We need an electric two-finger gripper for small cobots, one that adapts its grip to the part. The buyer is a rental firm. Their units go from packing to machine tending and back, get driven into totes by people who learned the robot that morning, and come home scuffed. It should pinch with parallel tips over a 95 mm stroke at 100 N a jaw and carry 3 kg. When a box or a flat bar some 55 to 60 mm wide sits against the palm, the tips should curl over it by themselves. If the power drops, the part stays held, and someone can free it by hand.

It bolts to an ISO 9409-1-50-4-M6 wrist and runs from the robot's tool port: 24 V, 36 W at most, Modbus RTU over RS-485, on an 8-pole M8 cable. Keep it under 190 mm from the wrist face and under 1 kg, because both come out of the robot's reach and payload. A full close should take no more than 1.5 s. For knocks, take 300 N along the tool axis and 4.75 N m sideways across it, over both fingers. It works indoors and dry, with dust and crumbs about; IP40 for the motor and electronics will do. The depot must be able to change a bent finger with hand tools and without opening the motor compartment.

We'd build 500 a year. I want parts and labour at about €1,100, with no more than €25,000 of tooling in total. The maker is a small precision machining shop with two fitters, so nothing should need an assembly machine or parts fitted to each other by hand.

## Design

**What the fingers ask of the drive**

Two requirements pull against each other: parallel tips for pinching, and tips that curl when a part lies deep. Rails would give the first. For a 95 mm stroke each jaw travels 47.5 mm, so with a 25 mm carriage the rails span about 145 mm, collect crumbs, and still can't curl. Separate motors at the root and tip of each finger would do both, but four geared servos at even €150 each take more than half of the cost target. I choose one motor and a linkage that changes its own shape.

Each finger is a parallelogram: a rigid outer link, a tip carrier, and an inner link with a knee. The long sides are 58.5 mm. They swing from 13.7° inward to 35.2° outward, which moves each pad 58.5 × (sin 35.2° + sin 13.7°) = 47.6 mm, or 95.1 mm for both. While the knee is on its stop, the pads stay parallel. When a flat part presses on the lower inner links, the knees fold outward, the inner side shortens and the tips curl in. The outer link must be the driven one, so that the inner one is free to fold.

The knee pivot stands 0.5 mm inside the line between its neighbours, so a push along the finger presses the heels together. A spring strut from the nut holds them there while the finger is free. In a pinch the inner link is in tension, which draws the knee straight; that lengthens the link by less than 0.01 mm, so the pads stay parallel. A torsion spring on the knee pin has no room, because the upper link's tongue and bushes fill 8.8 mm of the 9 mm fork. The strut stretches by about 5 mm at every closing, so its spring is soft, starting near 3.7 N.

**One screw for two fingers**

With the links upright, 100 N at a pad needs 100 × 58.5 mm = 5.85 N m at the outer root. A central worm with toothed sectors could supply that, but each sector would need a radius near 32 mm, and the inner root pin stands only 19.5 mm from the outer one, in its path. A central nut with two push links to an 18 mm crank on each outer link passes that pin; the links are bowed by 2 mm to clear its bush.

At the worst place, near 20° of lean, the nut's 590 N gives 295 × 19.45 / 55 = 104 N a pad before pivot friction. On a Tr10x1.5 screw at 33% efficiency this takes 590 × 1.5 / (2π × 0.33) = 427 N mm. The frameless motor is rated at 0.12 N m, so direct drive falls short by more than three times. One planetary stage of 21, 24 and 69 teeth gives 1 + 69/21 = 4.29:1, and at 90% the motor needs 0.11 N m. The board's current limit allows 0.137 N m, or 730 N at the nut.

The screw's lead angle is 3°, so it locks at any friction above about 0.05. That holds the part without power and saves a brake. A 3 mm hexagon key through the palm pad turns the screw by hand.

The height limit settles the motor's shape. Its rotor bell and the gears take about 23 mm of height. A slim geared motor some 70 mm long on the same axis would bring the gripper to nearly 220 mm.

When one finger alone bears on something fixed, it takes the nut's whole force, and the nut sees up to 730 N × 9 mm = 6.6 N m of tilt. It therefore runs on two bronze shoes, 20 mm long, in hard-anodised grooves of the frames. Closing pulls the screw upward. A pair of angular contact bearings takes that thrust, so none reaches the gears.

**Metal that survives renting**

At 500 a year, dies for the links would use up the tooling money, so they are milled from plate. The three links and the fingertip are 7075, whose yield strength is nearly twice that of 6061, so a crash bends them later. The base, frames and tip carriers are 6061. Outlines, forks and bores are cut from one side where possible, to keep the pivots in line. The outer link has a 16 mm channel that swallows the 15 mm knee as it folds.

The pivot pins are 42CrMo4. Those of the finger links run in flanged phosphor-bronze bushes, and the push links are bronze themselves. With a thin part at the very end of the pads and the motor at its limit, an outer root carries about 1,090 N. Over two bushes of 6 × 7.5 mm that is 12 MPa, or twice that when one finger takes all of the nut's force.

The housing is turned with its gear and bearing seats bored in one chucking, so motor, gears and screw share an axis without adjustment. Four 2 mm dowels locate the frames on it and also keep the ring gear from turning.

Only the palm shells and the grooved finger pads are moulded. Left and right fingers use the same pieces, and so do the front and rear frames and shells. One shell mould therefore makes 1,000 parts a year, with no sliding cores.

I buy the motor set, bearings, M8 socket, plugs, dowels and screws. Eight leads run from the socket through a closed slot in the base ring to a keyed plug on the round board; three motor leads use a second slot. The slots keep them off the rotor. No wire enters a finger, because contact is read from the motor current. A magnet on the rotor shaft faces the angle sensor on the board.

**Putting it together, and taking a finger off**

The fitters build the fingers, screw drive and motor as separate groups. Bearings and frames go on the housing, then the screw drive between the frames. With the housing upside down, gears, motor, base ring, board and cover follow. The fingers slide in from the sides, and the shells close the palm.

For a repair, eight screws free the shells. With the pads about 76 mm apart, the crank pin faces a window in the frame. Two root pins, the crank pin and the strut pin then release a whole finger, with the base still shut. A worn tip comes off with two screws.

**Against the brief**

- Stroke: 95.1 mm as drawn, but not yet secured. Wide open, the pads part by 5.5 mm for each millimetre of the nut, so the general tolerance of 0.3 mm on the frame's height can cost 1.7 mm. The nut needs more travel, because the 0.1 mm to spare would allow that height an error of only 0.02 mm.
- Force: to be tested, since the margin is thin. At a screw friction of 0.1 the worst place gives 104 N at 0.11 N m and 113 N at the motor's rated torque, before pivot friction, which may take a tenth. A full 100 N there needs about the rated torque. At a screw friction of 0.15, even the board's limit would give only about 97 N, so each unit is run in and then calibrated. If the friction stays that high, the board needs a stronger motor driver.
- Payload: met for dry parts held near their centre of gravity. At a friction of 0.3 and 100 N a jaw the pads hold 60 N, against 29 N of weight, which leaves about 10 m/s² for the robot's acceleration. Oily parts are to be tested.
- Curling: up to 22° by estimate, to be tested on parts 55 to 60 mm wide. It is meant for flat and boxy parts; a round bar lies in the hollows of the inner links and is only pinched.
- Power loss: met by the self-locking screw. Creep under vibration is to be tested.
- Hand release: met for a pinched part that leaves the palm free for the key. Missed for a part that lies on the palm, since it covers the keyhole. The rotor bell must therefore also turn by hand from the side, through a port in the housing with a plug; how a tool grips the bell, and whether the port keeps to IP40, has to be worked out.
- Closing time: to be measured for a known width. The nut's 17.6 mm at 18.7 mm/s takes 0.94 s, and slowing to a quarter for the last millimetre makes it about 1.1 s. Building up the grip adds 0.3 s, which leaves 0.1 s for starting and braking; if that is too little, the slow stretch must be shorter. Missed when the gripper feels for an unknown width: at a quarter of the speed, the full stroke takes 3.8 s. Feeling at two-thirds of the speed and slowing on contact would take 1.4 s, but that leaves only 0.1 s for building up the grip, and the rotor then brings seven times the energy into it; whether the time is enough, and whether parts and fingers bear the blow, has to be tested. If they don't, is 3.8 s acceptable for such parts?
- Supply: 24 V, with the wrist, cable and RS-485 wiring as asked. Modbus RTU is left to the firmware, and the 36 W limit is to be tested. Gripping at quarter speed takes at most 0.137 N m × 84 rad/s = 11.5 W at the shaft. Contact at two-thirds of the speed could take 0.137 N m × 223 rad/s = 31 W there, which leaves 5 W for all losses, so the test must cover it.
- Height: met, 169 mm from the wrist face at its tallest.
- Mass: met by estimate, 900 g.
- 300 N along the axis: to be proof-tested. Wide open, it puts 585 N on the nut, or up to 1,315 N on top of a grip at the board's limit, and 21 MPa of shear on each tip dowel.
- 4.75 N m sideways: to be proof-tested. Half of it on one outer link puts about 185 N on each root bush, well below the grip's load.
- IP40: to be tested. The base is shut but not sealed, and the palm is open at the finger slots, so this is no wash-down tool.
- Finger change: met.
- Assembly by two fitters: met for the mechanical parts, which need hand tools and a bench press, and get their fits from tolerances. The board's components need reflow soldering, which has to be sent out.
- Cost and tooling: not costed; parts, labour and moulds have to be priced before release. The single motor, shared left and right pieces and two simple moulds serve them.

Three more weak spots stay open. The pads move on an arc, so their height changes by 10.7 mm over the stroke and the robot's path must allow for it; the buyer has to say whether newcomers can manage that. There is no clutch, so the controller has to slow the rotor before contact. And one M3 screw ties the lead screw down against the closing pull, at 730 / 5.03 = 145 MPa plus its preload, or 261 MPa in a knock on top of that; it gets thread lock, but its preload and fatigue life must be worked out first, and if they fall short, the planet carrier must be thickened to take a larger screw.

The model that follows doesn't have the side port yet. I won't release it until the port is in and frees a part, or a hand, held against the palm.

design.py (build123d, millimetres) builds the pieces and their assembly, and ends with product, the parts list, where each made piece names the folder of its shop programs. Its other words: bodies: what moves as one, the first standing still; joins: how the copies of a body hold; joints: a tree, each at 0 in the pose drawn; stops: copies that meet at the end of a range; loops: pins that close a linkage; couples: gears, screws, belts and cables; springs: their two ends; cables: drawn only; order: each copy with the way it comes from, and how far; show: about six seconds of the product at work; stands: false if it is held, hung or bolted down; mounted: what a wall, door or bench holds; yearly: how many are made in a year; spec: the ratings, loads, sizes and flows of such a product; drives: what moves each axis; tools: tool points with their payload; tolerances: datums, sizes and fits that matter, by piece. Part 1 of 3:

FILE: design.py
"""Two-finger adaptive gripper: 95 mm stroke, 100 N a jaw, 24 V.

A brushless motor turns a self-locking screw through a 4.3:1 planetary stage. The nut swings the outer links by push links and cranks.
A spring strut holds each knee on its stop, so that the pads stay parallel. A flat or boxy part on the palm meets the knees first and folds them,
and the tips curl over it by up to 22 degrees; a round bar lies in the hollows of the inner links, and is pinched between the tips.
"""
import functools
import math

from build123d import *


# ---- Fits
PRESS = 0.02  # interference on a diameter up to 6; half as much again above
DOWEL_PRESS, SUN_PRESS = 0.01, 0.015  # under the nominal size of an m6 dowel, and of the rotor's journal
SLIP = 0.02  # play of a pin in a reamed hole
RUN = 0.04  # play of a running fit
BLIND = 2  # depth of a blind thread, in diameters
SIDE, END_FLOAT = 0.1, 0.15  # play on each side in a fork, and between the frames
LEAD_IN = 0.3
REAM_ROOM = 0.6  # drilled hole under a blind reamed one
RUN_OUT = 1.6  # pitches of plain hole under a blind thread
CLEAR = {2.5: 2.9, 3: 3.4, 4: 4.5, 6: 6.6}  # clearance holes
PITCH = {2.5: 0.45, 3: 0.5, 4: 0.7}
CAP_HEAD = {2.5: 4.5, 3: 5.5}
COUNTERBORE = {2.5: 5, 3: 6}
FLAT_HEAD = {2.5: 5.6, 3: 6.72}

# ---- Base: three bands, which shut the motor and board in without sealing them (IP40)
BASE_D = 75
FOOT_TOP, RING_TOP, DECK_TOP = 4.5, 21, 45
SEAM, DECK_EDGE = 0.4, 2.5
RADIAL_Z, RADIAL_ANGLES, RADIAL_SEAT = 9, range(0, 360, 60), 34.7
# Wrist face to ISO 9409-1-50-4-M6, for low-head screws
WRIST_PCD, WRIST_SPIGOT_D, WRIST_DOWEL_D, WRIST_RECESS_D, WRIST_RECESS = 50, 31.5, 6, 63.5, 2.5
WRIST_HEAD_D, COUPLING_FLOOR, COUPLING_TOP, COUPLING_BORE, COUPLING_PLAY = 10.5, 6.5, 11.2, 57, 0.08
# A dowel in each seam lets the bands go together one way only, and hands the wrist's clocking on to the fingers
KEY_DOWEL, KEY_AT, KEY_OUT = (2, 8), (0, -35.5), 4
# Inside of the ring
RING_BORE, LEDGE_BORE, LEDGE_Z, SPIGOT_TOP = 66, 48.4, 17.5, 25
RELIEF_D, RELIEF, STAND_OFF_W = 65, 0.5, 6
RING_SCREW_R, RING_SCREW_SEAT, RING_SCREW_ANGLES = 30, 21, (45, 135, 225, 315)
WIRE_SLOT_R, WIRE_SLOT_W, HARNESS_SLOT, LEAD_SLOT = 27.8, 5.2, 22, 12
CAN_R, CAN_ANGLES, CAN_NOTCH = 27.8, (248, 292), (8.4, 10, 2.2)  # the bulk capacitors stand in notches of the ledge
# The cover keeps the board shut in while the gripper is off its coupling
COVER_D, COVER_Z, COVER_T, COVER_BORE, COVER_RIM_GAP, COVER_PAD_D = 65.8, 11.7, 1.2, 63, 0.5, 5.5
# Inside of the housing
HOUSING_BORE, DECK_UNDER, DECK_THREAD = 67, 36.5, 6.2
GEAR_SEAT_D, GEAR_SEAT_TOP, CAVITY_D, CAVITY_TOP = 46, 42.1, 30, 45.3
HUMP_D, HUMP_TOP, BOSS_D, BOSS_TOP, LIP_D = 33, 49.5, 22.5, 60.6, 16.4
LOCK_D, LOCK_PITCH, LOCK_T, LOCK_BORE, LOCK_HOLE_D, LOCK_HOLE_R, LOCK_RELIEF = 21, 0.5, 2.2, 12, 2, 8.1, (47.4, 49)
# M8 socket with pin contacts to IEC 61076-2-104, at the rear: it goes in from inside with its plug on, and the deck keeps its hexagon from turning
SOCKET_SEAT, SOCKET_SPOT_D, SOCKET_D, SOCKET_PITCH, SOCKET_L, SOCKET_FLATS, SOCKET_FLANGE, SOCKET_NUT_T = 36.5, 13, 8, 1, 14, 10, 2, 2.5
SOCKET_Z = DECK_UNDER - SOCKET_FLATS / 2 - SIDE
SOCKET_Y = math.sqrt((HOUSING_BORE / 2) ** 2 - SOCKET_FLATS**2 / 3)  # the hexagon's corners bear on the bore

# ---- Motor: frameless outer-rotor set, 12 slots and 14 poles
STATOR_BORE, STATOR_D, STACK, STACK_Z, END_TURN = 16, 38.2, 6, 25.3, 2
ROTOR_BORE, ROTOR_D, ROTOR_H, ROTOR_Z = 38.8, 44, 7, 24.8
BELL_D, BELL_BOSS_D, BELL_Z, WEB_Z, WEB_TOP, VENTS, VENT_D, VENT_R = 46, 13, 19.4, 21.2, 22.7, 6, 7, 14
SHAFT_SEAT_D, SHAFT_COLLAR_D, SHAFT_BODY_D = 9, 10.5, 7
MAGNET_D, MAGNET_H, MAGNET_POCKET = 6, 2.5, 6.05  # magnetised across its diameter
PLATE_D, PLATE_Z, PLATE_TOP, TUBE_Z, TUBE_BORE = 57, 33.8, 37.5, 25, 11
PLATE_SCREW_R, PLATE_SCREW_ANGLES = 26, (0, 110, 250)  # uneven, so that the plate fits only with its leads over their slot
LEAD_GROOVE_W, LEAD_GROOVE, LEAD_GROOVE_X = 6, 1.3, -16
ROTOR_BEARING = (5, 13, 4)  # 695
ROTOR_BEARING_Z = PLATE_TOP - 2 * ROTOR_BEARING[2]

# ---- Planetary stage, 4.3:1
MODULE, SUN_TEETH, PLANET_TEETH, PLANETS, BACKLASH = 0.5, 21, 24, 3, 0.05
RING_TEETH = SUN_TEETH + 2 * PLANET_TEETH
RATIO = 1 + RING_TEETH / SUN_TEETH
ORBIT = MODULE * (SUN_TEETH + PLANET_TEETH) / 2
THRUST_T, THRUST_BORE, RING_W, RING_DOWEL_HOLE, GEAR_W, PLANET_PIN = 0.5, 10, 4, 2.2, 3.8, (3, 6)
RING_Z = PLATE_TOP + THRUST_T
GEAR_Z = RING_Z + SIDE
SUN_BORE = ROTOR_BEARING[0] - SUN_PRESS
SUN_LIFT, SUN_LEAD_IN = 0.3, 0.5  # its teeth overhang the thrust plate, which is thus captive, and their chamfer finds the planets
SPIDER_D, SPIDER_Z, SPIDER_T, SPIDER_HUB_D = 28.5, 42.2, 2.5, 11
TANG_L, TANG_W, TANG_H, TANG_ROOM = 7, 5, 2.4, 0.6

# ---- Lead screw Tr10x1.5 and nut: a lead angle of 3 degrees, which locks at any friction above 0.05
SCREW_D, SCREW_LEAD, SCREW_CORE, SCREW_COLLAR_D, THREAD_Z, SCREW_TOP = 10, 1.5, 8.2, 11, 63.6, 89.5
NUT_BORE, NUT_ROOT_D, THREAD_ANGLE, SCREW_GAP, NUT_GAP = 8.5, 10.3, 30, 0.55, 0.5  # ISO 2901 profile; the gaps are the widths at the roots
RELEASE_FLATS, RELEASE_DEPTH, RELEASE_DRILL, RELEASE_HOLE_D = 3.05, 3, (3.1, 4.5), 4  # a 3 mm hexagon key, put through the palm, opens the fingers without power
THRUST_BEARING, THRUST_BEARING_Z = (8, 19, 6), 47.4  # 719/8, a matched pair
THRUST_BEARING_TOP = THRUST_BEARING_Z + 2 * THRUST_BEARING[2]
TANG_Z = THRUST_BEARING_Z - TANG_H
TANG_FLOOR, TANG_SHOULDER = TANG_Z - TANG_ROOM, THRUST_BEARING_Z + TANG_ROOM  # the carrier bears on the inner ring alone, also on the narrowest pair to ISO 492
NUT_PIN_X, NUT_UP, NUT_DOWN, NUT_LUG_R, NUT_W, NUT_SLOT, NUT_SLOT_X = 9, 4, 6, 3, 16, 3.6, 6.05
GUIDE_W, GUIDE_DEPTH, SHOE_L, SHOE_IN, SHOE_R = 9, 3.2, 20, 11.8, 1.5  # long shoes take the tilt when one finger meets the work first
DRIVE_PIN_D, DRIVE_PIN_PLAY = 3, 0.03
PUSH_L, PUSH_W, PUSH_EYE_R, PUSH_BOW, PUSH_T, PUSH_Y = 22, 5, 3.5, 2, 3, NUT_W / 2 + SIDE

# ---- Finger linkage, drawn for the right finger: x outward, y up; LEAN is from the tool axis, outward
ROOT = Vector(36.8, 65)  # pivot A
SPAN, SPAN_ANGLE = 19.5, 30  # A to B, and D to C
LINK, LEAN = 58.5, 24.5  # A to D, and B to C
KNEE, STRUT_PIN = Vector(-0.5, 29.6), Vector(2.1, 22.4)  # K and P, from B along the inner link
KNEE_FOLD = 60  # at mid stroke
TIP_SWING = (-43, 11)  # of the carrier on the upper link: from the tips meeting to wide open
CRANK, CRANK_DROP, CRANK_EYE_R, THROAT_R, THROAT_ANGLE = 18, 31, 3.6, 4.2, 161

# Outer link
OUTER_W, HUB_R, EYE_R, OUTER_EDGE = 20, 7.75, 4.5, 0.5
OUTER_BACK, OUTER_BELLY = (8.5, 22, 160), (-1.5, 34.5, 88)  # crown and radius of each bow
CHANNEL_W, CHANNEL_FLOOR, CHANNEL_R, CHANNEL_FROM, CHANNEL_TO = 16, 4.6, 12.5, 21, 41  # takes the folded knee
TONGUE_W, TONGUE_ROOM, TONGUE_SWING, CRANK_SHOULDER_R = 12, 5.5, 205, 9

# Inner links: corners (x, y, radius) from B
INNER_W, FORK_W, INNER_EYE_R, KNEE_R, WEB_X, WEB_FROM = 15, 9, 4.25, 3.6, 6, 11
STOP = ((6.5, 31.8), (9.6, 31.2))  # the land on which the heels meet
LOWER_BACK = [(7.7, 10.5, 40), (11.1, 27, 12), (10.2, 31.1, 1)]
LOWER_BELLY = [(-1.1, 24.5, 6), (-1.1, 19, 10), (0.6, 12.5, 10), (-3.8, 1.9)]
UPPER_BACK = [(10.6, 31, 1.8), (9.5, 37.5, 10), (3.9, 46.5, 10), (4.25, 58.5)]
UPPER_BELLY = [(-3.8, 56.6), (0.4, 48.5, 12), (0.6, 38.5, 9)]
STOP_RELIEF, NECK_STEP, NECK_ANGLE, INNER_EDGE = (-4, 34.6), (0, 49), -42, 0.3

# Carrier and tip: from C
TIP_W, CHEEK_STEP, STEP_LINE, LOBE_R, SLOT_FLOOR = 24, 1, 4.2, 5, 4.9
CARRIER_FACE, SEAT_Y, HORN_X, HORN_TOP, HORN_BACK, CARRIER_BACK, CARRIER_EDGE = -4.8, 9.5, 5.6, 28.2, 11.8, (18.3, 8), 1
TIP_TOP, HOOD_BACK, TIP_BACK, TIP_EDGE, SEAT_R = 38.6, 11, 6.7, 2, 1.5
PAD_FACE, PAD_T, PAD_TOP, GROOVE_Y, GROOVE_PITCH, GROOVES, GROOVE_W, GROOVE_DEPTH = -6.1, 2, 38.2, 13.8, 5, 5, 1.2, 0.8
TIP_SCREW_Y, TIP_SCREW_Z, TIP_SCREW_SEAT, TIP_DOWEL_Y, TIP_DOWEL, TIP_DOWEL_DEPTH = 18, 6.5, 9.6, 22, (3, 8), 4.3
PAD_STUD_Y, PAD_STUD_D, PAD_STUD_H = (14, 32), 3, 1.5

# Pivot pins: diameter, thread, head (length, width, corner), half the width of the fork's outside
HEAD_T, HEAD_ANGLE, PIN_THREAD, CENTRE_D = 1.2, 135, 2.5, 2  # the thread is 2.5 diameters deep
TIP_PIN = (5, 3, (6.8, 5.6, 2.2), TIP_W / 2 - CHEEK_STEP)
KNEE_PIN = (4, 2.5, (5.4, 4.8, 2), INNER_W / 2)
# Bushes: bore, outside, length of the sleeve, diameter and thickness of the flange
BUSH_FLANGE = 0.5
TIP_BUSH, LINK_BUSH, ROOT_BUSH = (5, 6, 4.5, 8, BUSH_FLANGE), (4, 5, 3, 7, BUSH_FLANGE), (6, 8, 7.5, 11, BUSH_FLANGE)
KNEE_TONGUE_W = FORK_W - 2 * (BUSH_FLANGE + SIDE)
CARRIER_FORK_W = TONGUE_W + 2 * (BUSH_FLANGE + SIDE)
CLIP_PIN_D, CLIP_GROOVE_D, CLIP_D, CLIP_T, CLIP_PIN_END = 3, 1.9, 4.5, 0.5, 0.7  # for DIN 6799 1.9
CLIP_PLAY = 0.05
STRUT_CLIP_PIN = (CLIP_PIN_D - RUN, INNER_W / 2 + CLIP_PLAY)  # diameter, and half the length between the grooves
DRIVE_CLIP_PIN = (DRIVE_PIN_D - DRIVE_PIN_PLAY, PUSH_Y + PUSH_T + CLIP_PLAY)

# Spring strut: lengths from pin P toward the nut
SLEEVE_D, SLEEVE_EYE_R, SLEEVE_NOSE_R, SLEEVE_SHOULDER, SLEEVE_BORE, SLEEVE_FLOOR, SLEEVE_END = 8.5, 3.1, 3, 3.6, 6.5, 4, 20.3
GLAND_D, GLAND_PITCH, GLAND_THREAD, GLAND_FLANGE, GLAND_FLATS, GLAND_RELIEF, GLAND_RELIEF_D = 7, 0.5, 2.6, 1, 7, 0.8, 6.3
ROD_D, ROD_L, ROD_BALL_R, ROD_EYE_W, ROD_THREAD_D, ROD_THREAD, ROD_RELIEF, ROD_RELIEF_D = 3, 13.8, 2.7, 3.2, 2.5, 5, 1, 1.9
PISTON_D, PISTON_T, PISTON_STEM_D, PISTON_L, PISTON_FLATS = 6.3, 0.8, 4.2, 6.9, 5.5  # its stem meets the gland before the spring is solid
STRUT_STROKE = (-0.15, 6.2)  # shortest with the knee on its stop, longest with the finger wide open and folded; the piston has room beyond both
# Every closing works the spring through 4.7, so it is soft: 0.46 N/mm, from 3.7 to 5.9 N
SPRING_D, SPRING_WIRE, SPRING_COILS, SPRING_FREE = 6.2, 0.5, 7.5, 20.8

# ---- Palm: x across, y up, z out from the middle plane
WALL, DRAFT, SHELL_EDGE, DISH_EDGE, EAR_BLEND, SHELL_GAP = 2, 1, 3, 3, 7, 0.5
DRUM_R, FLAT_Z, EAR_Z, SCOOP_R, SCOOP_Y = 34.5, 22, 17, 20, 71.6
EAR_R, EAR_BELOW, EAR_ABOVE, PALM_TOP = 9.7, 33, 31, 97
PALM_FOOT, PALM_WAIST, PALM_NECK = 33.3, (37.2, 9), (32, 18)  # x and radius
PALM_SHOULDER, PALM_CROWN = (21.3, 91, 24), (9.8, PALM_TOP, 10)
SLOT_X, SLOT_WIDE_X, SLOT_Y, SLOT_Z, SLOT_WIDE_Z, SHUT_OFF = 11, 25, 53.5, 8.5, 11.4, 3
SCREW_RECESS_D, SCREW_RECESS, SHELL_BOSS_D, NOTCH_R = 8, 0.6, 7, 0.8
PALM_PAD_D, PALM_PAD_T = 18, 4.5
# Frame, hard anodised where the nut slides
FRAME_IN, FRAME_EAR, FRAME_OUT, FRAME_THICK_X, FRAME_TOP, FRAME_INSET = 12.8, EAR_Z - WALL, 19, 25.5, 90, 3.8
ARCH_W, ARCH_TOP, FRAME_BOSS_D, FRAME_BOSS_H = 23, 50.5, 11, FRAME_IN - OUTER_W / 2 - BUSH_FLANGE - END_FLOAT
FRAME_MID = (FRAME_IN + FRAME_OUT) / 2
FRAME_SCREW_X, FRAME_SCREW_SEAT, FRAME_DOWEL, FRAME_DOWEL_AT, FRAME_DOWEL_Z, FRAME_DOWEL_DEPTH = 22.5, 40, (2, 12), (13.6, 15.6), 38.2, 6
WINDOW_AT, WINDOW = (17, 62.5), (13, 10, 3.5)  # the crank's pin and clips go in and out through it
INNER_ROOT_BUSH = (5, 6, (INNER_W - FORK_W) / 2, 7, FRAME_IN - INNER_W / 2 - END_FLOAT)  # its flange reaches out to the frame
ROOT_PIN, INNER_ROOT_PIN = (ROOT_BUSH[0], 4, FRAME_EAR), (INNER_ROOT_BUSH[0], 3, FRAME_OUT)  # diameter, thread, half the length
BRIDGE_T, BRIDGE_W, BRIDGE_WAIST, BRIDGE_SCREW_X = 3, 21.5, 18, 7.2

# ---- Board, parts downward, with two Molex Pico-Lock headers
BOARD_D, BOARD_T, BOARD_HOLE_D, BOARD_SCREW_R, BOARD_SCREW_ANGLES = 65, 1.6, 2.7, 29.2, (30, 150, 270)
HEADER_R, HEADER_DEPTH, HEADER_H, POLE_PITCH, PLUG_OUT = 20.5, 6.1, 2, 1.5, 1.5
HARNESS_POLES, MOTOR_POLES, BOARD_NOTCH_R, LEAD_D = 8, 3, 22.5, 1


def tight(d):
    return d + (PRESS if d <= 6 else 1.5 * PRESS)


def polar(radius, angle):
    return Vector(radius, 0).rotate(Axis.Z, angle)


def leaned(point, lean):
    return Vector(point).rotate(Axis.Z, -lean)


def crank_pin(lean):
    return ROOT + leaned(CRANK_PIN, lean)


def nut_pin(lean):
    pin = crank_pin(lean)
    return Vector(NUT_PIN_X, pin.Y + math.sqrt(PUSH_L**2 - (pin.X - NUT_PIN_X) ** 2))


def heading(start, end):
    return math.degrees(math.atan2(end.Y - start.Y, end.X - start.X))


# ---- Places that follow from the sizes
CRANK_PIN = polar(CRANK, 180 + CRANK_DROP)
OUTER_PIVOT = polar(SPAN, -SPAN_ANGLE)  # D, from C
INNER_ROOT = ROOT - OUTER_PIVOT
PIVOT_C, PIVOT_D = (root + leaned((0, LINK), LEAN) for root in (INNER_ROOT, ROOT))
PIVOT_K, PIVOT_P = (INNER_ROOT + leaned(point, LEAN) for point in (KNEE, STRUT_PIN))
PIVOT_E, PIVOT_N = crank_pin(LEAN), nut_pin(LEAN)
LEAN_SHUT = math.degrees(math.asin(-(INNER_ROOT.X + PAD_FACE) / LINK))
NUT_SHUT, NUT_OPEN = nut_pin(LEAN_SHUT).Y - PIVOT_N.Y, FRAME_TOP - NUT_UP - PIVOT_N.Y
STRUT_L = (PIVOT_N - PIVOT_P).length
SPRING_FROM, SPRING_TO = STRUT_L - ROD_L - PISTON_L + PISTON_T, SLEEVE_END - GLAND_THREAD
WRIST_HOLES = [polar(WRIST_PCD / 2, angle) for angle in range(45, 360, 90)]
FRAME_SCREWS = [(x * FRAME_SCREW_X, y * FRAME_MID) for y in (-1, 1) for x in (1, -1)]
FRAME_DOWELS = [(x * FRAME_DOWEL_AT[0], y * FRAME_DOWEL_AT[1]) for y in (-1, 1) for x in (1, -1)]
BRIDGE_SCREWS = [(x * BRIDGE_SCREW_X, y * FRAME_MID) for y in (-1, 1) for x in (1, -1)]
BOARD_SCREWS = [polar(BOARD_SCREW_R, angle) for angle in BOARD_SCREW_ANGLES]


# ---- Sketches
def outline(corners, plane=Plane.XY):
    """A face through corners (x, y), (x, y, radius) or (x, y, -chamfer)."""
    if sum(a[0] * b[1] - a[1] * b[0] for a, b in zip(corners, corners[1:] + corners[:1])) < 0:
        corners = corners[::-1]
    points, ends = [Vector(corner[0], corner[1]) for corner in corners], []
    for k, (point, corner) in enumerate(zip(points, corners)):
        size = corner[2] if len(corner) > 2 else 0
        back, on = (points[k - 1] - point).normalized(), (points[(k + 1) % len(points)] - point).normalized()
        half = math.radians(back.get_angle(on)) / 2
        cut = size / math.tan(half) if size > 0 else -size
        crown = point + (back + on).normalized() * size * (1 / math.sin(half) - 1) if size > 0 else None
        ends.append((point + back * cut, crown, point + on * cut))
    edges = []
    for (start, crown, end), (following, _, _) in zip(ends, ends[1:] + ends[:1]):
        if crown is not None:
            edges.append(Edge.make_three_point_arc(start, crown, end))
        elif (end - start).length > 1e-6:
            edges.append(Edge.make_line(start, end))
        if (following - end).length > 1e-6:
            edges.append(Edge.make_line(end, following))
    return plane * Face(Wire(edges))


def belt(circles):
    """The face inside a taut belt that runs anticlockwise round circles (x, y, radius); it leaves those of negative radius outside."""
    runs = []
    for (x0, y0, r0), (x1, y1, r1) in zip(circles, circles[1:] + circles[:1]):
        a, b = Vector(x0, y0), Vector(x1, y1)
        out = polar(1, heading(a, b) - math.degrees(math.acos((r0 - r1) / (b - a).length)))
        runs.append((a + out * r0, b + out * r1))
    edges = []
    for (start, end), (following, _) in zip(runs, runs[1:] + runs[:1]):
        edges += [Edge.make_line(start, end), Edge.make_tangent_arc(end, end - start, following)]
    return Face(Wire(edges))


def section(corners):
    """Half the section of a turned piece, from corners (diameter, z), (diameter, z, radius) or (diameter, z, -chamfer)."""
    return outline([(corner[0] / 2, *corner[1:]) for corner in corners], Plane.XZ)


def mirrored(corners):
    return corners + [(-corner[0], *corner[1:]) for corner in reversed(corners)]


def level(z):
    return Plane.XY.offset(z)


def facing(point, way):
    """Where a hole starts: at point, on a face that looks along way."""
    return Plane(origin=point, z_dir=way).location


def nearest(sketch, *points):
    return [sketch.vertices().sort_by_distance(Vector(point))[0] for point in points]


def tapped_hole(d, depth):
    """A blind thread, with the tap drill's run-out under it."""
    Hole(d / 2, depth)
    Hole((d - PITCH[d]) / 2, depth + RUN_OUT * PITCH[d])


def reamed_hole(d, depth):
    """A blind dowel hole, with the drilled room under the reamer."""
    Hole(d / 2, depth)
    Hole((round(d, 1) - 0.2) / 2, depth + REAM_ROOM)


def gear_points(teeth, inner=False):
    """Involute teeth of 20 degrees, one on +X; for an inner gear, its gaps."""
    pitch_r = MODULE * teeth / 2
    base_r = pitch_r * math.cos(math.radians(20))
    low, high = (pitch_r - MODULE, pitch_r + 1.25 * MODULE) if inner else (pitch_r - 1.25 * MODULE, pitch_r + MODULE)
    involute = lambda r: math.tan(a := math.acos(min(base_r / r, 1))) - a
    half = lambda r: math.degrees((math.pi * MODULE / 2 + (BACKLASH if inner else -BACKLASH)) / (2 * pitch_r) + involute(pitch_r) - involute(r))
    radii = sorted({low, max(low, base_r), pitch_r, pitch_r + MODULE / 2, high})
    flank = [(r, -half(r)) for r in radii] + [(r, half(r)) for r in reversed(radii)]
    return [tuple(polar(r, 360 * k / teeth + angle))[:2] for k in range(teeth) for r, angle in flank]


# ---- Base
def radial_places(radius):
    return [facing(polar(radius, angle) + (0, 0, RADIAL_Z), polar(1, angle)) for angle in RADIAL_ANGLES]


def make_coupling():
    spigot = RING_BORE - COUPLING_PLAY
    with BuildPart() as coupling:
        revolve(section([(0, 0), (BASE_D, 0, -SEAM), (BASE_D, FOOT_TOP, -SEAM), (spigot, FOOT_TOP), (spigot, COUPLING_TOP, -0.5),
                         (COUPLING_BORE, COUPLING_TOP, -LEAD_IN), (COUPLING_BORE, COUPLING_FLOOR), (0, COUPLING_FLOOR)]), Axis.Z)
        with BuildSketch():
            Circle(WRIST_RECESS_D / 2)
            Circle(WRIST_SPIGOT_D / 2, mode=Mode.SUBTRACT)
        extrude(amount=WRIST_RECESS, mode=Mode.SUBTRACT)
        chamfer(coupling.edges().filter_by(GeomType.CIRCLE).group_by(Axis.Z)[0].sort_by(SortBy.RADIUS)[0], LEAD_IN)
        with Locations(*[at + (0, 0, COUPLING_TOP) for at in WRIST_HOLES]):
            CounterBoreHole(CLEAR[6] / 2, WRIST_HEAD_D / 2, COUPLING_TOP - COUPLING_FLOOR)
        with Locations((0, WRIST_PCD / 2, COUPLING_FLOOR)):
            Hole(WRIST_DOWEL_D / 2, COUPLING_FLOOR)
        with Locations((*KEY_AT, FOOT_TOP)):
            Hole(KEY_DOWEL[0] / 2, FOOT_TOP)
        with Locations(*radial_places(spigot / 2)):
            Hole(2.5 / 2, (spigot - COUPLING_BORE) / 2 + 0.5)
    return coupling.part


def make_base_ring():
    spigot = HOUSING_BORE - RUN
    with BuildPart() as ring:
        revolve(section([(RING_BORE, FOOT_TOP, -0.5), (BASE_D, FOOT_TOP, -SEAM), (BASE_D, RING_TOP, -SEAM), (spigot, RING_TOP), (spigot, SPIGOT_TOP, -0.4),
                         (LEDGE_BORE, SPIGOT_TOP, -LEAD_IN), (LEDGE_BORE, LEDGE_Z), (RING_BORE, LEDGE_Z)]), Axis.Z)
        with BuildSketch(level(LEDGE_Z)) as relief:  # the board lies on three stand-offs, and its tracks clear the ledge
            Circle(RELIEF_D / 2)
            with PolarLocations(BOARD_SCREW_R + STAND_OFF_W, len(BOARD_SCREW_ANGLES), BOARD_SCREW_ANGLES[0]):
                SlotCenterToCenter(2 * STAND_OFF_W, STAND_OFF_W, mode=Mode.SUBTRACT)
            fillet([v for v in relief.vertices() if abs(math.hypot(v.X, v.Y) - RELIEF_D / 2) < 1e-3 and abs(v.Y) > 1], 2.2)
        extrude(amount=RELIEF, mode=Mode.SUBTRACT)
        with BuildSketch(level(LEDGE_Z)):  # closed slots pass the plugs, and keep the leads off the rotor
            with Locations((0, WIRE_SLOT_R)):
                SlotOverall(HARNESS_SLOT, WIRE_SLOT_W)
            with Locations((-WIRE_SLOT_R, 0)):
                SlotOverall(LEAD_SLOT, WIRE_SLOT_W, rotation=90)
            with Locations(*[Rot(0, 0, angle) * Pos(CAN_R + CAN_NOTCH[0] / 2, 0) for angle in CAN_ANGLES]):
                RectangleRounded(2 * CAN_NOTCH[0], *CAN_NOTCH[1:], align=(Align.MAX, Align.CENTER))
        extrude(amount=SPIGOT_TOP - LEDGE_Z, mode=Mode.SUBTRACT)
        with Locations(*[facing(polar(RING_SCREW_R, angle) + (0, 0, LEDGE_Z), (0, 0, -1)) for angle in RING_SCREW_ANGLES]):
            CounterBoreHole(CLEAR[2.5] / 2, COUNTERBORE[2.5] / 2, RING_SCREW_SEAT - LEDGE_Z)
        with Locations(*[at + (0, 0, SPIGOT_TOP) for at in BOARD_SCREWS]):
            Hole(2.5 / 2, SPIGOT_TOP - LEDGE_Z)
        with Locations((*KEY_AT, RING_TOP)):  # one bore takes both dowels
            Hole((KEY_DOWEL[0] + SLIP) / 2, RING_TOP - FOOT_TOP)
        with Locations(*radial_places(BASE_D / 2)):
            CounterBoreHole(CLEAR[2.5] / 2, COUNTERBORE[2.5] / 2, BASE_D / 2 - RADIAL_SEAT, (BASE_D - RING_BORE) / 2 + 0.5)
    return ring.part


def make_cover():
    """A shallow cup; its three bosses press the board onto the ring's stand-offs."""
    rim = LEDGE_Z - BOARD_T - COVER_RIM_GAP
    with BuildPart() as cover:
        revolve(section([(0, COVER_Z), (COVER_D, COVER_Z), (COVER_D, rim), (0, rim)]), Axis.Z)
        with BuildSketch(level(COVER_Z + COVER_T)) as room:
            Circle(COVER_BORE / 2)
            with Locations(*BOARD_SCREWS):
                Circle(STAND_OFF_W / 2, mode=Mode.SUBTRACT)
            fillet([v for v in room.vertices() if abs(math.hypot(v.X, v.Y) - COVER_BORE / 2) < 1e-3 and abs(v.Y) > 1], 3.2)
        extrude(amount=rim, mode=Mode.SUBTRACT)
        with BuildSketch(level(rim)):
            with Locations(*BOARD_SCREWS):
                Circle(COVER_PAD_D / 2)
        extrude(amount=COVER_RIM_GAP)
        with Locations(*[facing(at + (0, 0, COVER_Z), (0, 0, -1)) for at in BOARD_SCREWS]):
            CounterSinkHole(CLEAR[2.5] / 2, FLAT_HEAD[2.5] / 2, counter_sink_angle=90)
    return cover.part


def make_housing():
    seat = THRUST_BEARING[1]
    with BuildPart() as housing:
        revolve(section([(HOUSING_BORE, RING_TOP, -0.5), (BASE_D, RING_TOP, -SEAM), (BASE_D, DECK_TOP, DECK_EDGE), (HUMP_D, DECK_TOP), (HUMP_D, HUMP_TOP, -0.5),
                         (BOSS_D, HUMP_TOP), (BOSS_D, BOSS_TOP, -0.5), (LIP_D, BOSS_TOP), (LIP_D, THRUST_BEARING_TOP), (seat, THRUST_BEARING_TOP),
                         (seat, LOCK_RELIEF[1], -LEAD_IN), (LOCK_D, LOCK_RELIEF[1]), (LOCK_D, CAVITY_TOP), (CAVITY_D, CAVITY_TOP), (CAVITY_D, GEAR_SEAT_TOP),
                         (GEAR_SEAT_D, GEAR_SEAT_TOP), (GEAR_SEAT_D, DECK_UNDER, -LEAD_IN), (HOUSING_BORE, DECK_UNDER)]), Axis.Z)
        with Locations(*[facing((*at, DECK_UNDER), (0, 0, -1)) for at in FRAME_SCREWS]):
            CounterBoreHole(CLEAR[3] / 2, COUNTERBORE[3] / 2, FRAME_SCREW_SEAT - DECK_UNDER)
        with Locations(*[(*at, DECK_TOP) for at in FRAME_DOWELS]):
            Hole(FRAME_DOWEL[0] / 2, DECK_TOP - GEAR_SEAT_TOP)
        tapped = [polar(RING_SCREW_R, angle) for angle in RING_SCREW_ANGLES] + [polar(PLATE_SCREW_R, angle) for angle in PLATE_SCREW_ANGLES]
        with Locations(*[facing(at + (0, 0, DECK_UNDER), (0, 0, -1)) for at in tapped]):
            tapped_hole(2.5, DECK_THREAD)
        with Locations(facing((0, BASE_D / 2, SOCKET_Z), (0, 1, 0))):
            CounterBoreHole((SOCKET_D + SIDE) / 2, SOCKET_SPOT_D / 2, BASE_D / 2 - SOCKET_SEAT, 6)
        with Locations(facing((*KEY_AT, RING_TOP), (0, 0, -1))):
            reamed_hole(KEY_DOWEL[0], KEY_DOWEL[1] - KEY_OUT)
    return housing.part


# ---- Motor
def make_motor_plate():
    spigot, tube, seat = GEAR_SEAT_D - RUN, STATOR_BORE - RUN, ROTOR_BEARING[1]
    with BuildPart() as plate:
        revolve(section([(TUBE_BORE, TUBE_Z), (tube, TUBE_Z, -LEAD_IN), (tube, STACK_Z + STACK), (STATOR_BORE + 2, STACK_Z + STACK), (STATOR_BORE + 2, PLATE_Z),
                         (PLATE_D, PLATE_Z, -LEAD_IN), (PLATE_D, DECK_UNDER), (spigot, DECK_UNDER), (spigot, PLATE_TOP, -LEAD_IN),
                         (seat, PLATE_TOP, -LEAD_IN), (seat, ROTOR_BEARING_Z), (TUBE_BORE, ROTOR_BEARING_Z)]), Axis.Z)
        with Locations(*[polar(PLATE_SCREW_R, angle) + (0, 0, DECK_UNDER) for angle in PLATE_SCREW_ANGLES]):
            Hole(CLEAR[2.5] / 2)
        with BuildSketch(level(PLATE_Z)):  # the leads are bonded in it, clear of the bell's rim
            with Locations((LEAD_GROOVE_X - PLATE_D / 4, 0)):
                SlotCenterToCenter(PLATE_D / 2, LEAD_GROOVE_W)
        extrude(amount=LEAD_GROOVE, mode=Mode.SUBTRACT)
    return plate.part


def make_stator():
    with BuildPart() as stator:
        with BuildSketch():
            Circle(STATOR_D / 2)
            Circle(STATOR_D / 2 - 1.2, mode=Mode.SUBTRACT)
            with PolarLocations(STATOR_D / 2, 12, 15):
                Rectangle(4, 1.6, mode=Mode.SUBTRACT)
            Circle(STATOR_BORE / 2 + 2.5)
            with PolarLocations(14, 12):
                Rectangle(8.6, 2.4)
            Circle(STATOR_BORE / 2, mode=Mode.SUBTRACT)
        extrude(amount=STACK)
        with BuildSketch(Plane.YZ.offset(11.2)) as coil:
            with Locations((0, STACK / 2)):
                RectangleRounded(5.6, STACK + 2 * END_TURN, 2)
        wound = extrude(coil.sketch, 6.2, mode=Mode.PRIVATE)
        with PolarLocations(0, 12):
            add(wound)
    return stator.part


def make_rotor():
    with BuildPart() as rotor:
        with BuildSketch():
            Circle(ROTOR_D / 2)
            Circle(ROTOR_BORE / 2, mode=Mode.SUBTRACT)
            with PolarLocations(ROTOR_BORE / 2, 14):  # gaps between the magnets
                Rectangle(2.8, 1.5, mode=Mode.SUBTRACT)
        extrude(amount=ROTOR_H)
    return rotor.part


def make_rotor_bell():
    seat, top = ROTOR_D + RUN, ROTOR_Z + ROTOR_H
    with BuildPart() as bell:
        revolve(section([(SHAFT_SEAT_D, BELL_Z), (BELL_BOSS_D, BELL_Z, -LEAD_IN), (BELL_BOSS_D, WEB_Z), (BELL_D, WEB_Z, -0.8), (BELL_D, top), (seat, top, -LEAD_IN),
                         (seat, ROTOR_Z), (ROTOR_D - 2, ROTOR_Z), (ROTOR_D - 2, WEB_TOP), (SHAFT_SEAT_D, WEB_TOP, -LEAD_IN)]), Axis.Z)
        with Locations((0, 0, WEB_TOP)), PolarLocations(VENT_R, VENTS):
            Hole(VENT_D / 2, WEB_TOP - WEB_Z)
    return bell.part


def make_rotor_shaft():
    seat, journal, top = tight(SHAFT_SEAT_D), ROTOR_BEARING[0], GEAR_Z + GEAR_W
    with BuildPart() as shaft:
        revolve(section([(0, BELL_Z + MAGNET_H), (MAGNET_POCKET, BELL_Z + MAGNET_H), (MAGNET_POCKET, BELL_Z), (seat, BELL_Z, -LEAD_IN), (seat, WEB_TOP), (SHAFT_COLLAR_D, WEB_TOP),
                         (SHAFT_COLLAR_D, WEB_TOP + 1), (SHAFT_BODY_D, WEB_TOP + 1), (SHAFT_BODY_D, ROTOR_BEARING_Z), (journal, ROTOR_BEARING_Z), (journal, top, -LEAD_IN), (0, top)]), Axis.Z)
    return shaft.part


# ---- Planetary stage
def sun_blank():
    hub, tips = PLATE_TOP - GEAR_Z, MODULE * (SUN_TEETH + 2)
    return [(SUN_BORE, hub, -LEAD_IN), (SHAFT_BODY_D, hub), (SHAFT_BODY_D, SUN_LIFT), (tips, SUN_LIFT), (tips, GEAR_W, -SUN_LEAD_IN), (SUN_BORE, GEAR_W)]


def make_sun():
    with BuildPart() as sun:
        revolve(section(sun_blank()), Axis.Z)
        extrude(outline(gear_points(SUN_TEETH)), 2 * GEAR_W, both=True, mode=Mode.INTERSECT)
    return sun.part


def make_planet():
    with BuildPart() as planet:
        extrude(outline(gear_points(PLANET_TEETH)), GEAR_W)
        Hole((PLANET_PIN[0] + RUN) / 2)
        chamfer(planet.edges().filter_by(GeomType.CIRCLE).sort_by(Axis.Z)[-1], LEAD_IN)
    return planet.part


def make_ring_gear():
    with BuildPart() as ring:
        Cylinder((GEAR_SEAT_D - 2 * RUN) / 2, RING_W, align=(Align.CENTER, Align.CENTER, Align.MIN))
        chamfer(ring.edges().filter_by(GeomType.CIRCLE), 0.5)
        extrude(outline(gear_points(RING_TEETH, inner=True)), RING_W, mode=Mode.SUBTRACT)
        with Locations(*FRAME_DOWELS):
            Hole(RING_DOWEL_HOLE / 2)
    return ring.part


def make_thrust_plate():
    with BuildPart() as plate:
        with BuildSketch():
            Circle(GEAR_SEAT_D / 2 - 0.2)
            Circle(THRUST_BORE / 2, mode=Mode.SUBTRACT)
        extrude(amount=THRUST_T)
    return plate.part


def make_planet_carrier():
    top = SPIDER_Z + SPIDER_T
    with BuildPart() as spider:
        revolve(section([(0, SPIDER_Z), (SPIDER_D, SPIDER_Z, -LEAD_IN), (SPIDER_D, top, -LEAD_IN), (SPIDER_HUB_D, top), (SPIDER_HUB_D, THRUST_BEARING_Z), (0, THRUST_BEARING_Z)]), Axis.Z)
        with BuildSketch(level(THRUST_BEARING_Z)):
            SlotOverall(TANG_L + RUN, TANG_W + RUN)
        extrude(amount=TANG_FLOOR - THRUST_BEARING_Z, mode=Mode.SUBTRACT)
        with Locations(facing((0, 0, SPIDER_Z), (0, 0, -1))):
            CounterSinkHole(CLEAR[3] / 2, FLAT_HEAD[3] / 2, counter_sink_angle=90)
        with Locations((0, 0, top)), PolarLocations(ORBIT, PLANETS):
            Hole((PLANET_PIN[0] - DOWEL_PRESS) / 2)
    return spider.part


# ---- Screw drive
def make_lock_ring():
    relief = THRUST_BEARING[1] - 2.6
    with BuildPart() as ring:
        revolve(section([(LOCK_BORE, 0), (LOCK_D, 0), (LOCK_D, LOCK_T, -LEAD_IN), (relief, LOCK_T), (relief, LOCK_T - 0.3), (LOCK_BORE, LOCK_T - 0.3)]), Axis.Z)
        with PolarLocations(LOCK_HOLE_R, 2):  # for a pin spanner
            Hole(LOCK_HOLE_D / 2)
    return ring.part


def thread_gap(root_d, crest_d, width, start, turns):
    """The groove of a trapezoidal thread, turn by turn; it crosses +X at the height `start`."""
    crest = crest_d / 2 + math.copysign(0.1, crest_d - root_d)
    mouth = width / 2 + abs(crest - root_d / 2) * math.tan(math.radians(THREAD_ANGLE / 2))
    gap = outline([(root_d / 2, -width / 2), (crest, -mouth), (crest, mouth), (root_d / 2, width / 2)], Plane.XZ)
    turn = Solid.sweep(gap, Wire([Edge.make_helix(SCREW_LEAD, SCREW_LEAD, root_d / 2)]), is_frenet=True)
    return [Pos(0, 0, start + k * SCREW_LEAD) * turn for k in range(turns)]


def make_lead_screw():
    journal = THRUST_BEARING[0]
    with BuildPart() as screw:
        revolve(section([(0, TANG_SHOULDER), (journal, TANG_SHOULDER, -LEAD_IN), (journal, THRUST_BEARING_TOP), (SCREW_COLLAR_D, THRUST_BEARING_TOP), (SCREW_COLLAR_D, BOSS_TOP),
                         (SCREW_CORE, BOSS_TOP), (SCREW_CORE, THREAD_Z), (SCREW_D, THREAD_Z), (SCREW_D, SCREW_TOP, -1), (0, SCREW_TOP)]), Axis.Z)
        with BuildSketch(level(TANG_Z)):
            SlotOverall(TANG_L, TANG_W)
        extrude(amount=TANG_SHOULDER - TANG_Z)
        with Locations(facing((0, 0, TANG_Z), (0, 0, -1))):
            tapped_hole(3, PIN_THREAD * 3)
        with Locations((0, 0, SCREW_TOP)):
            Hole(RELEASE_DRILL[0] / 2, RELEASE_DRILL[1])
        with BuildSketch(level(SCREW_TOP)):
            RegularPolygon(RELEASE_FLATS / 2, 6, major_radius=False)
        extrude(amount=-RELEASE_DEPTH, mode=Mode.SUBTRACT)
        for turn in thread_gap(SCREW_CORE + 0.02, SCREW_D, SCREW_GAP, THREAD_Z - SCREW_LEAD / 2, math.ceil((SCREW_TOP - THREAD_Z) / SCREW_LEAD) + 1):
            add(turn, mode=Mode.SUBTRACT)
    return screw.part


def make_nut():
    lug, shoe = NUT_PIN_X + NUT_LUG_R, FRAME_IN + GUIDE_DEPTH - 2 * END_FLOAT
    with BuildPart() as nut:
        with BuildSketch():
            with Locations((0, NUT_UP)):
                RectangleRounded(GUIDE_W - 2 * RUN, SHOE_L, SHOE_R, align=(Align.CENTER, Align.MAX))
        extrude(amount=shoe, both=True)
        with Locations((0, -NUT_DOWN)):  # the shoes pass outside the housing's boss
            Box(2 * GUIDE_W, SHOE_L, 2 * SHOE_IN, align=(Align.CENTER, Align.MAX, Align.CENTER), mode=Mode.SUBTRACT)
        side = mirrored([(NUT_PIN_X + 0.5, -NUT_DOWN, 3), (lug, -2.3, 3), (lug, NUT_UP, NUT_UP)])
        extrude(outline(side), NUT_W / 2, both=True)
        with BuildSketch(Plane.XZ):  # slots for the struts' eyes
            with Locations((NUT_SLOT_X + 6, 0), (-NUT_SLOT_X - 6, 0)):
                RectangleRounded(12, NUT_SLOT, 1.55)
        extrude(amount=NUT_DOWN, both=True, mode=Mode.SUBTRACT)
        with Locations((NUT_PIN_X, 0), (-NUT_PIN_X, 0)):
            Hole(DRIVE_PIN_D / 2)
        with Locations(facing((0, NUT_UP, 0), (0, 1, 0))):
            Hole(NUT_BORE / 2)
        mesh = (THREAD_Z - PIVOT_N.Y) % SCREW_LEAD  # half a lead from the screw's groove
        for turn in thread_gap(NUT_ROOT_D, NUT_BORE, NUT_GAP, mesh - NUT_DOWN - 2 * SCREW_LEAD, math.ceil((NUT_UP + NUT_DOWN) / SCREW_LEAD) + 3):
            add(Rot(-90, 0, 0) * turn, mode=Mode.SUBTRACT)
    return nut.part


def make_push_link():
    with BuildPart() as link:
        with BuildSketch() as shape:  # bowed to pass the root bush of the inner link
            with BuildLine(mode=Mode.PRIVATE):
                spine = ThreePointArc((0, 0), (PUSH_L / 2, -PUSH_BOW), (PUSH_L, 0))
            SlotArc(spine, PUSH_W)
            with Locations((0, 0), (PUSH_L, 0)):
                Circle(PUSH_EYE_R)
            fillet([v for v in shape.vertices() if 0.5 < v.X < PUSH_L - 0.5 and abs(v.Y) > 0.5], 3)
        extrude(amount=PUSH_T / 2, both=True)
        with Locations((0, 0), (PUSH_L, 0)):
            Hole(DRIVE_PIN_D / 2)
    return link.part


# ---- Palm
def palm_outline(inset=0, foot=DECK_TOP):
    """Front view of the palm: foot, waist, the ear round pivot A, neck, shoulder and crown."""
    below, above = math.radians(EAR_BELOW), math.radians(EAR_ABOVE)
    ear = ROOT + polar(EAR_R / math.sin((below + above) / 2), (EAR_BELOW - EAR_ABOVE) / 2)
    waist = (PALM_WAIST[0], ear.Y - (ear.X - PALM_WAIST[0]) * math.tan(below), PALM_WAIST[1])
    neck = (PALM_NECK[0], ear.Y + (ear.X - PALM_NECK[0]) * math.tan(above), PALM_NECK[1])
    start = (PALM_FOOT + (waist[0] - PALM_FOOT) * (foot - DECK_TOP) / (waist[1] - DECK_TOP), foot)
    face = outline(mirrored([start, waist, (ear.X, ear.Y, EAR_R), neck, PALM_SHOULDER, PALM_CROWN]))
    return Face(face.outer_wire().offset_2d(-inset, Kind.INTERSECTION)) if inset else face


@functools.cache
def palm_body(inset=0):
    """The outside of one shell, or with inset its room: a drum with ears, dished by a flat that runs out in a scoop."""
    low, lean = (-1, SHUT_OFF) if inset else (0, DRAFT)
    drum, ear, flat = DRUM_R - inset, EAR_Z - inset, FLAT_Z - inset
    with BuildPart() as body:
        with BuildSketch(Plane.XZ) as plan:
            Circle(drum)
            Rectangle(4 * DRUM_R, 2 * ear)
            fillet([v for v in plan.vertices() if abs(v.X) < DRUM_R and abs(abs(v.Y) - ear) < 1e-3], EAR_BLEND + inset)
        extrude(amount=-2 * PALM_TOP)
        split(bisect_by=level(low))
        with BuildSketch(Plane.YZ):
            with Locations((SCOOP_Y, FLAT_Z + SCOOP_R)):
                Circle(SCOOP_R + inset)
            with Locations((SCOOP_Y, flat)):
                Rectangle(2 * PALM_TOP, 2 * (SCOOP_R + inset), align=Align.MIN)
        extrude(amount=DRUM_R, both=True, mode=Mode.SUBTRACT)
        fillet([e for e in body.edges(Select.NEW) if e.center().Y < 2 * PALM_TOP - 1 and abs(math.hypot((e @ 0.5).X, (e @ 0.5).Z) - drum) < 0.01], DISH_EDGE - inset)
        front = level(low) * palm_outline(inset, DECK_TOP + SHELL_GAP - 3 * inset)
        extrude(front, DRUM_R + 2, dir=(0, 0, 1), taper=lean, mode=Mode.INTERSECT)
        walls = [f for f in body.faces() if abs(f.normal_at().Z - math.sin(math.radians(lean))) < 0.005]
        foot = min(walls, key=lambda f: f.center().Y)
        rim = [e for f in walls if f != foot for e in f.edges() if min((e @ 0).Z, (e @ 1).Z) > ear - 1]
        fillet(rim, SHELL_EDGE - inset)
    return body.part


def shell_slots():
    """Where the rim is cut back for the fingers: narrow for the inner link, wide for the outer one."""
    far = 2 * DRUM_R
    with BuildPart() as slots:
        for x, z in ((SLOT_X, SLOT_Z), (SLOT_WIDE_X, SLOT_WIDE_Z)):
            for way in (1, -1):
                slot = extrude(outline([(way * x, SLOT_Y), (way * far, SLOT_Y), (way * far, 2 * far), (way * x, 2 * far)], level(-1)), z + 1, taper=SHUT_OFF, mode=Mode.PRIVATE)
                add(slot.fillet(NOTCH_R, slot.faces().sort_by(Axis.Z)[-1].edges()))
    return slots.part


def shell_windows():
    """The screw holes at the outer and inner root pins."""
    with BuildPart() as pins:
        for way in (1, -1):
            with Locations((way * ROOT.X, ROOT.Y)):
                add(Solid.revolve(section([(0, FRAME_EAR), (CLEAR[4], FRAME_EAR), (CLEAR[4], EAR_Z - SCREW_RECESS), (SCREW_RECESS_D, EAR_Z - SCREW_RECESS),
                                           (SCREW_RECESS_D + 0.1, EAR_Z + 1), (0, EAR_Z + 1)]), 360, Axis.Z))
            with Locations((way * INNER_ROOT.X, INNER_ROOT.Y)):
                add(Solid.revolve(section([(0, FRAME_OUT), (CLEAR[3], FRAME_OUT), (CLEAR[3], FLAT_Z - (FLAT_HEAD[3] - CLEAR[3]) / 2), (FLAT_HEAD[3] + 1, FLAT_Z + 0.5), (0, FLAT_Z + 0.5)]), 360, Axis.Z))
    return pins.part


def shell_room():
    """All that lies inside a shell; a boss comes down to the frame at each inner root pin."""
    seat, roof = FRAME_OUT, FLAT_Z - WALL
    boss = [(0, seat), (SHELL_BOSS_D, seat), (SHELL_BOSS_D + 0.4, roof, NOTCH_R), (SHELL_BOSS_D + 2, roof), (SHELL_BOSS_D + 2, roof + 0.5), (0, roof + 0.5)]
    with BuildPart() as room:
        add(palm_body(WALL))
        with Locations((INNER_ROOT.X, INNER_ROOT.Y), (-INNER_ROOT.X, INNER_ROOT.Y)):
            add(Solid.revolve(section(boss), 360, Axis.Z), mode=Mode.SUBTRACT)
        add(shell_slots())
        with Locations(facing((0, PALM_TOP - 2 * WALL, -0.6), (0, 1, 0))):
            Cylinder(PALM_PAD_D / 2 + 0.7, 4 * WALL, align=(Align.CENTER, Align.CENTER, Align.MIN))
    return room.part


def make_shell():
    with BuildPart() as shell:
        add(palm_body())
        add(shell_room(), mode=Mode.SUBTRACT)
        add(shell_windows(), mode=Mode.SUBTRACT)
    return shell.part


def make_frame():
    boss = FRAME_IN - FRAME_BOSS_H
    roots, inner_roots = ([(way * at.X, at.Y) for way in (1, -1)] for at in (ROOT, INNER_ROOT))
    with BuildPart() as frame:
        with BuildSketch(level(FRAME_IN)):
            add(palm_outline(FRAME_INSET, DECK_TOP - 2 * FRAME_INSET))
            with Locations((0, DECK_TOP)):
                Rectangle(4 * DRUM_R, FRAME_TOP - DECK_TOP, align=(Align.CENTER, Align.MIN), mode=Mode.INTERSECT)
                RectangleRounded(ARCH_W, 2 * (ARCH_TOP - DECK_TOP), 3.5, mode=Mode.SUBTRACT)
            with Locations(WINDOW_AT, (-WINDOW_AT[0], WINDOW_AT[1])):
                RectangleRounded(*WINDOW, mode=Mode.SUBTRACT)
        extrude(amount=FRAME_OUT - FRAME_IN)
        with BuildSketch(level(FRAME_EAR)):  # the ears are thinner
            with Locations((FRAME_THICK_X + DRUM_R / 2, ROOT.Y), (-FRAME_THICK_X - DRUM_R / 2, ROOT.Y)):
                Rectangle(DRUM_R, 2 * DRUM_R)
        extrude(amount=FRAME_OUT - FRAME_EAR, mode=Mode.SUBTRACT)
        with BuildSketch(level(boss)):  # thrust faces of the root bushes
            with Locations(*roots):
                Circle(FRAME_BOSS_D / 2)
        extrude(amount=FRAME_BOSS_H)
        with BuildSketch(level(FRAME_IN)):  # guide of the nut
            Rectangle(GUIDE_W, PALM_TOP, align=(Align.CENTER, Align.MIN))
        extrude(amount=GUIDE_DEPTH, mode=Mode.SUBTRACT)
        with Locations(*roots):
            Hole(ROOT_PIN[0] / 2)
        with Locations(*inner_roots):
            Hole(INNER_ROOT_PIN[0] / 2)
        for way in (1, -1):
            with Locations(facing((way * FRAME_SCREW_X, DECK_TOP, FRAME_MID), (0, -1, 0))):
                tapped_hole(3, BLIND * 3)
            with Locations(facing((way * FRAME_DOWEL_AT[0], DECK_TOP, FRAME_DOWEL_AT[1]), (0, -1, 0))):
                reamed_hole(FRAME_DOWEL[0] + SLIP, FRAME_DOWEL_DEPTH)
            with Locations(facing((way * BRIDGE_SCREW_X, FRAME_TOP, FRAME_MID), (0, 1, 0))):
                tapped_hole(2.5, BLIND * 3)
    return frame.part

def make_bridge():
    quarter = [(BRIDGE_W / 2, -FRAME_OUT - 0.5, 2), (BRIDGE_W / 2, 1 - FRAME_IN, 1.5), (BRIDGE_WAIST / 2, 4 - FRAME_IN, 2)]
    with BuildPart() as bridge:
        extrude(outline(mirrored(quarter + [(x, -y, r) for x, y, r in reversed(quarter)])), BRIDGE_T)
        with Locations(*[(*at, BRIDGE_T) for at in BRIDGE_SCREWS]):
            CounterSinkHole(CLEAR[2.5] / 2, FLAT_HEAD[2.5] / 2, counter_sink_angle=90)
        Hole(RELEASE_HOLE_D / 2)
    return bridge.part


def make_palm_pad():
    with BuildPart() as pad:
        with BuildSketch():
            Circle(PALM_PAD_D / 2)
            Circle(RELEASE_HOLE_D / 2, mode=Mode.SUBTRACT)
        extrude(amount=PALM_PAD_T)
    return pad.part


def root_pin(d, thread, half):
    """It slides through both frames, and a screw in each end ties the shells to it."""
    with BuildPart() as pin:
        Cylinder((d - RUN) / 2, 2 * half)
        chamfer(pin.edges().filter_by(GeomType.CIRCLE), LEAD_IN)
        with Locations(*[facing((0, 0, way * half), (0, 0, way)) for way in (1, -1)]):
            tapped_hole(thread, BLIND * thread)
    return pin.part


def make_root_pin():
    return root_pin(*ROOT_PIN)


def make_inner_root_pin():
    return root_pin(*INNER_ROOT_PIN)


# ---- Finger
def thinned(sketch, width):
    """Within sketch, takes the piece down to width, evenly from both sides."""
    for way in (1, -1):
        extrude(Pos(0, 0, way * width / 2) * sketch, TIP_W, dir=(0, 0, way), mode=Mode.SUBTRACT)


def outer_edges(part):
    """The outlines of a plate's two faces."""
    faces = part.faces().sort_by(Axis.Z)
    return faces[0].outer_wire().edges() + faces[-1].outer_wire().edges()


def pin_seat(at, pin):
    """A fork's bore for a pivot pin: a countersink for its screw in front, a pocket for its flatted head behind."""
    d, thread, (length, width, corner), half = pin
    with Locations((at.X, at.Y, half)):
        CounterSinkHole(d / 2, FLAT_HEAD[thread] / 2, counter_sink_angle=90)
    pocket = Face(Wire.make_rect(length + 0.1, width + 0.1))
    pocket = Pos(at.X, at.Y, -half) * Rot(0, 0, HEAD_ANGLE) * pocket.fillet_2d(corner + 0.05, pocket.vertices())
    extrude(pocket, HEAD_T, dir=(0, 0, 1), mode=Mode.SUBTRACT)


def make_outer_link():
    (back_x, back_y, back_r), (belly_x, belly_y, belly_r), throat = OUTER_BACK, OUTER_BELLY, polar(HUB_R + THROAT_R, THROAT_ANGLE)
    side = belt([(0, 0, HUB_R), (back_x - back_r, back_y, back_r), (0, LINK, EYE_R), (belly_x - belly_r, belly_y, -belly_r),
                 (throat.X, throat.Y, -THROAT_R), (CRANK_PIN.X, CRANK_PIN.Y, CRANK_EYE_R)])
    with BuildSketch() as fork_room:
        with Locations(Pos(0, LINK) * Rot(0, 0, TONGUE_SWING) * Pos(LINK / 6, 0)):
            SlotCenterToCenter(LINK / 3, 2 * TONGUE_ROOM)
    with BuildSketch() as crank:
        with Locations(Rot(0, 0, 180 + CRANK_DROP) * Pos(CRANK_SHOULDER_R + CRANK / 2, 0)):
            Rectangle(CRANK, CRANK)
    with BuildPart() as link:
        extrude(side, OUTER_W / 2, both=True)
        chamfer(outer_edges(link.part), OUTER_EDGE)
        thinned(fork_room.sketch, TONGUE_W)
        thinned(crank.sketch, NUT_W)
        with BuildSketch():
            with Locations((CHANNEL_FLOOR - CHANNEL_R, (CHANNEL_FROM + CHANNEL_TO) / 2)):
                SlotCenterToCenter(CHANNEL_TO - CHANNEL_FROM, 2 * CHANNEL_R, rotation=90)
        extrude(amount=CHANNEL_W / 2, both=True, mode=Mode.SUBTRACT)
        Hole(ROOT_BUSH[1] / 2)
        with Locations((0, LINK)):
            Hole(TIP_BUSH[1] / 2)
        with Locations(CRANK_PIN):
            Hole(DRIVE_PIN_D / 2)
    return link.part


def make_lower_link():
    with BuildSketch() as side:
        boss = [tuple(KNEE + polar(KNEE_R, angle))[:2] for angle in (79, 220)]
        add(outline([tuple(polar(INNER_EYE_R, -17))[:2], *LOWER_BACK[:-1], (*STOP[1], 1), STOP[0], *boss, *LOWER_BELLY]))
        Circle(INNER_EYE_R)
        with Locations(KNEE):
            Circle(KNEE_R)
    with BuildSketch() as fork:
        Rectangle(2 * LINK, 2 * LINK)
        with Locations((WEB_X, WEB_FROM)):
            Rectangle(LINK, LINK, align=Align.MIN, mode=Mode.SUBTRACT)
    with BuildPart() as link:
        extrude(side.sketch, INNER_W / 2, both=True)
        chamfer(outer_edges(link.part), INNER_EDGE)
        extrude(fork.sketch, FORK_W / 2, both=True, mode=Mode.SUBTRACT)
        Hole(INNER_ROOT_BUSH[1] / 2)
        with Locations(STRUT_PIN):
            Hole(CLIP_PIN_D / 2)
        pin_seat(KNEE, KNEE_PIN)
    return link.part


def make_upper_link():
    with BuildSketch() as side:
        boss = [tuple(KNEE + polar(KNEE_R - SIDE, angle))[:2] for angle in (150, 330)]
        add(outline([*boss, (4.4, 32.2, 2.5), STOP[0], *UPPER_BACK, *UPPER_BELLY]))
        with Locations(KNEE):
            Circle(KNEE_R - SIDE)
        with Locations((0, LINK)):
            Circle(INNER_EYE_R)
    knee_tongue = outline([STOP[0], STOP_RELIEF, (-LINK / 4, STOP_RELIEF[1]), (-LINK / 4, WEB_FROM), (STOP[0][0], WEB_FROM)])
    with BuildSketch() as tip_tongue:
        with Locations(Pos(*NECK_STEP) * Rot(0, 0, NECK_ANGLE)):
            Rectangle(LINK, LINK, align=(Align.CENTER, Align.MIN))
    with BuildPart() as link:
        extrude(side.sketch, INNER_W / 2, both=True)
        thinned(knee_tongue, KNEE_TONGUE_W)
        thinned(tip_tongue.sketch, TONGUE_W)
        chamfer(outer_edges(link.part), INNER_EDGE)
        with Locations(KNEE):
            Hole(LINK_BUSH[1] / 2)
        with Locations((0, LINK)):
            Hole(TIP_BUSH[1] / 2)
    return link.part


def make_carrier():
    down = 270 - SPAN_ANGLE
    lobe_in, lobe_out = OUTER_PIVOT + polar(LOBE_R, down), OUTER_PIVOT + polar(LOBE_R, 5)
    chin = polar(LOBE_R, down) + polar((CARRIER_FACE - polar(LOBE_R, down).X) / math.cos(math.radians(SPAN_ANGLE)), -SPAN_ANGLE)
    with BuildSketch() as side:
        with BuildLine():
            Polyline((HORN_BACK, HORN_TOP), (HORN_X, HORN_TOP), (HORN_X, SEAT_Y), (CARRIER_FACE, SEAT_Y), chin, lobe_in)
            ThreePointArc(lobe_in, OUTER_PIVOT + polar(LOBE_R, -SPAN_ANGLE), lobe_out)
            ThreePointArc(lobe_out, CARRIER_BACK, (HORN_BACK, HORN_TOP))
        make_face()
        fillet(nearest(side, chin), LOBE_R - 0.5)
        fillet(nearest(side, (HORN_X, SEAT_Y), (HORN_X, HORN_TOP)), SEAT_R)
    under = lambda offset: Rot(0, 0, -SPAN_ANGLE) * outline([(-LINK, offset), (LINK, offset), (LINK, -LINK), (-LINK, -LINK)])
    with BuildPart() as carrier:
        extrude(side.sketch, TIP_W / 2, both=True)
        thinned(under(STEP_LINE), TIP_W - 2 * CHEEK_STEP)
        fillet([e for e in outer_edges(carrier.part) if e.geom_type == GeomType.CIRCLE and e.radius > SPAN], CARRIER_EDGE)
        extrude(under(SLOT_FLOOR), CARRIER_FORK_W / 2, both=True, mode=Mode.SUBTRACT)
        pin_seat(Vector(), TIP_PIN)
        pin_seat(OUTER_PIVOT, TIP_PIN)
        with Locations(*[facing((SPAN, TIP_SCREW_Y, way * TIP_SCREW_Z), (1, 0, 0)) for way in (1, -1)]):
            CounterBoreHole(CLEAR[3] / 2, COUNTERBORE[3] / 2, SPAN - TIP_SCREW_SEAT)
        with Locations(facing((HORN_X, TIP_DOWEL_Y, 0), (-1, 0, 0))):
            reamed_hole(TIP_DOWEL[0] - DOWEL_PRESS, TIP_DOWEL_DEPTH)
    return carrier.part
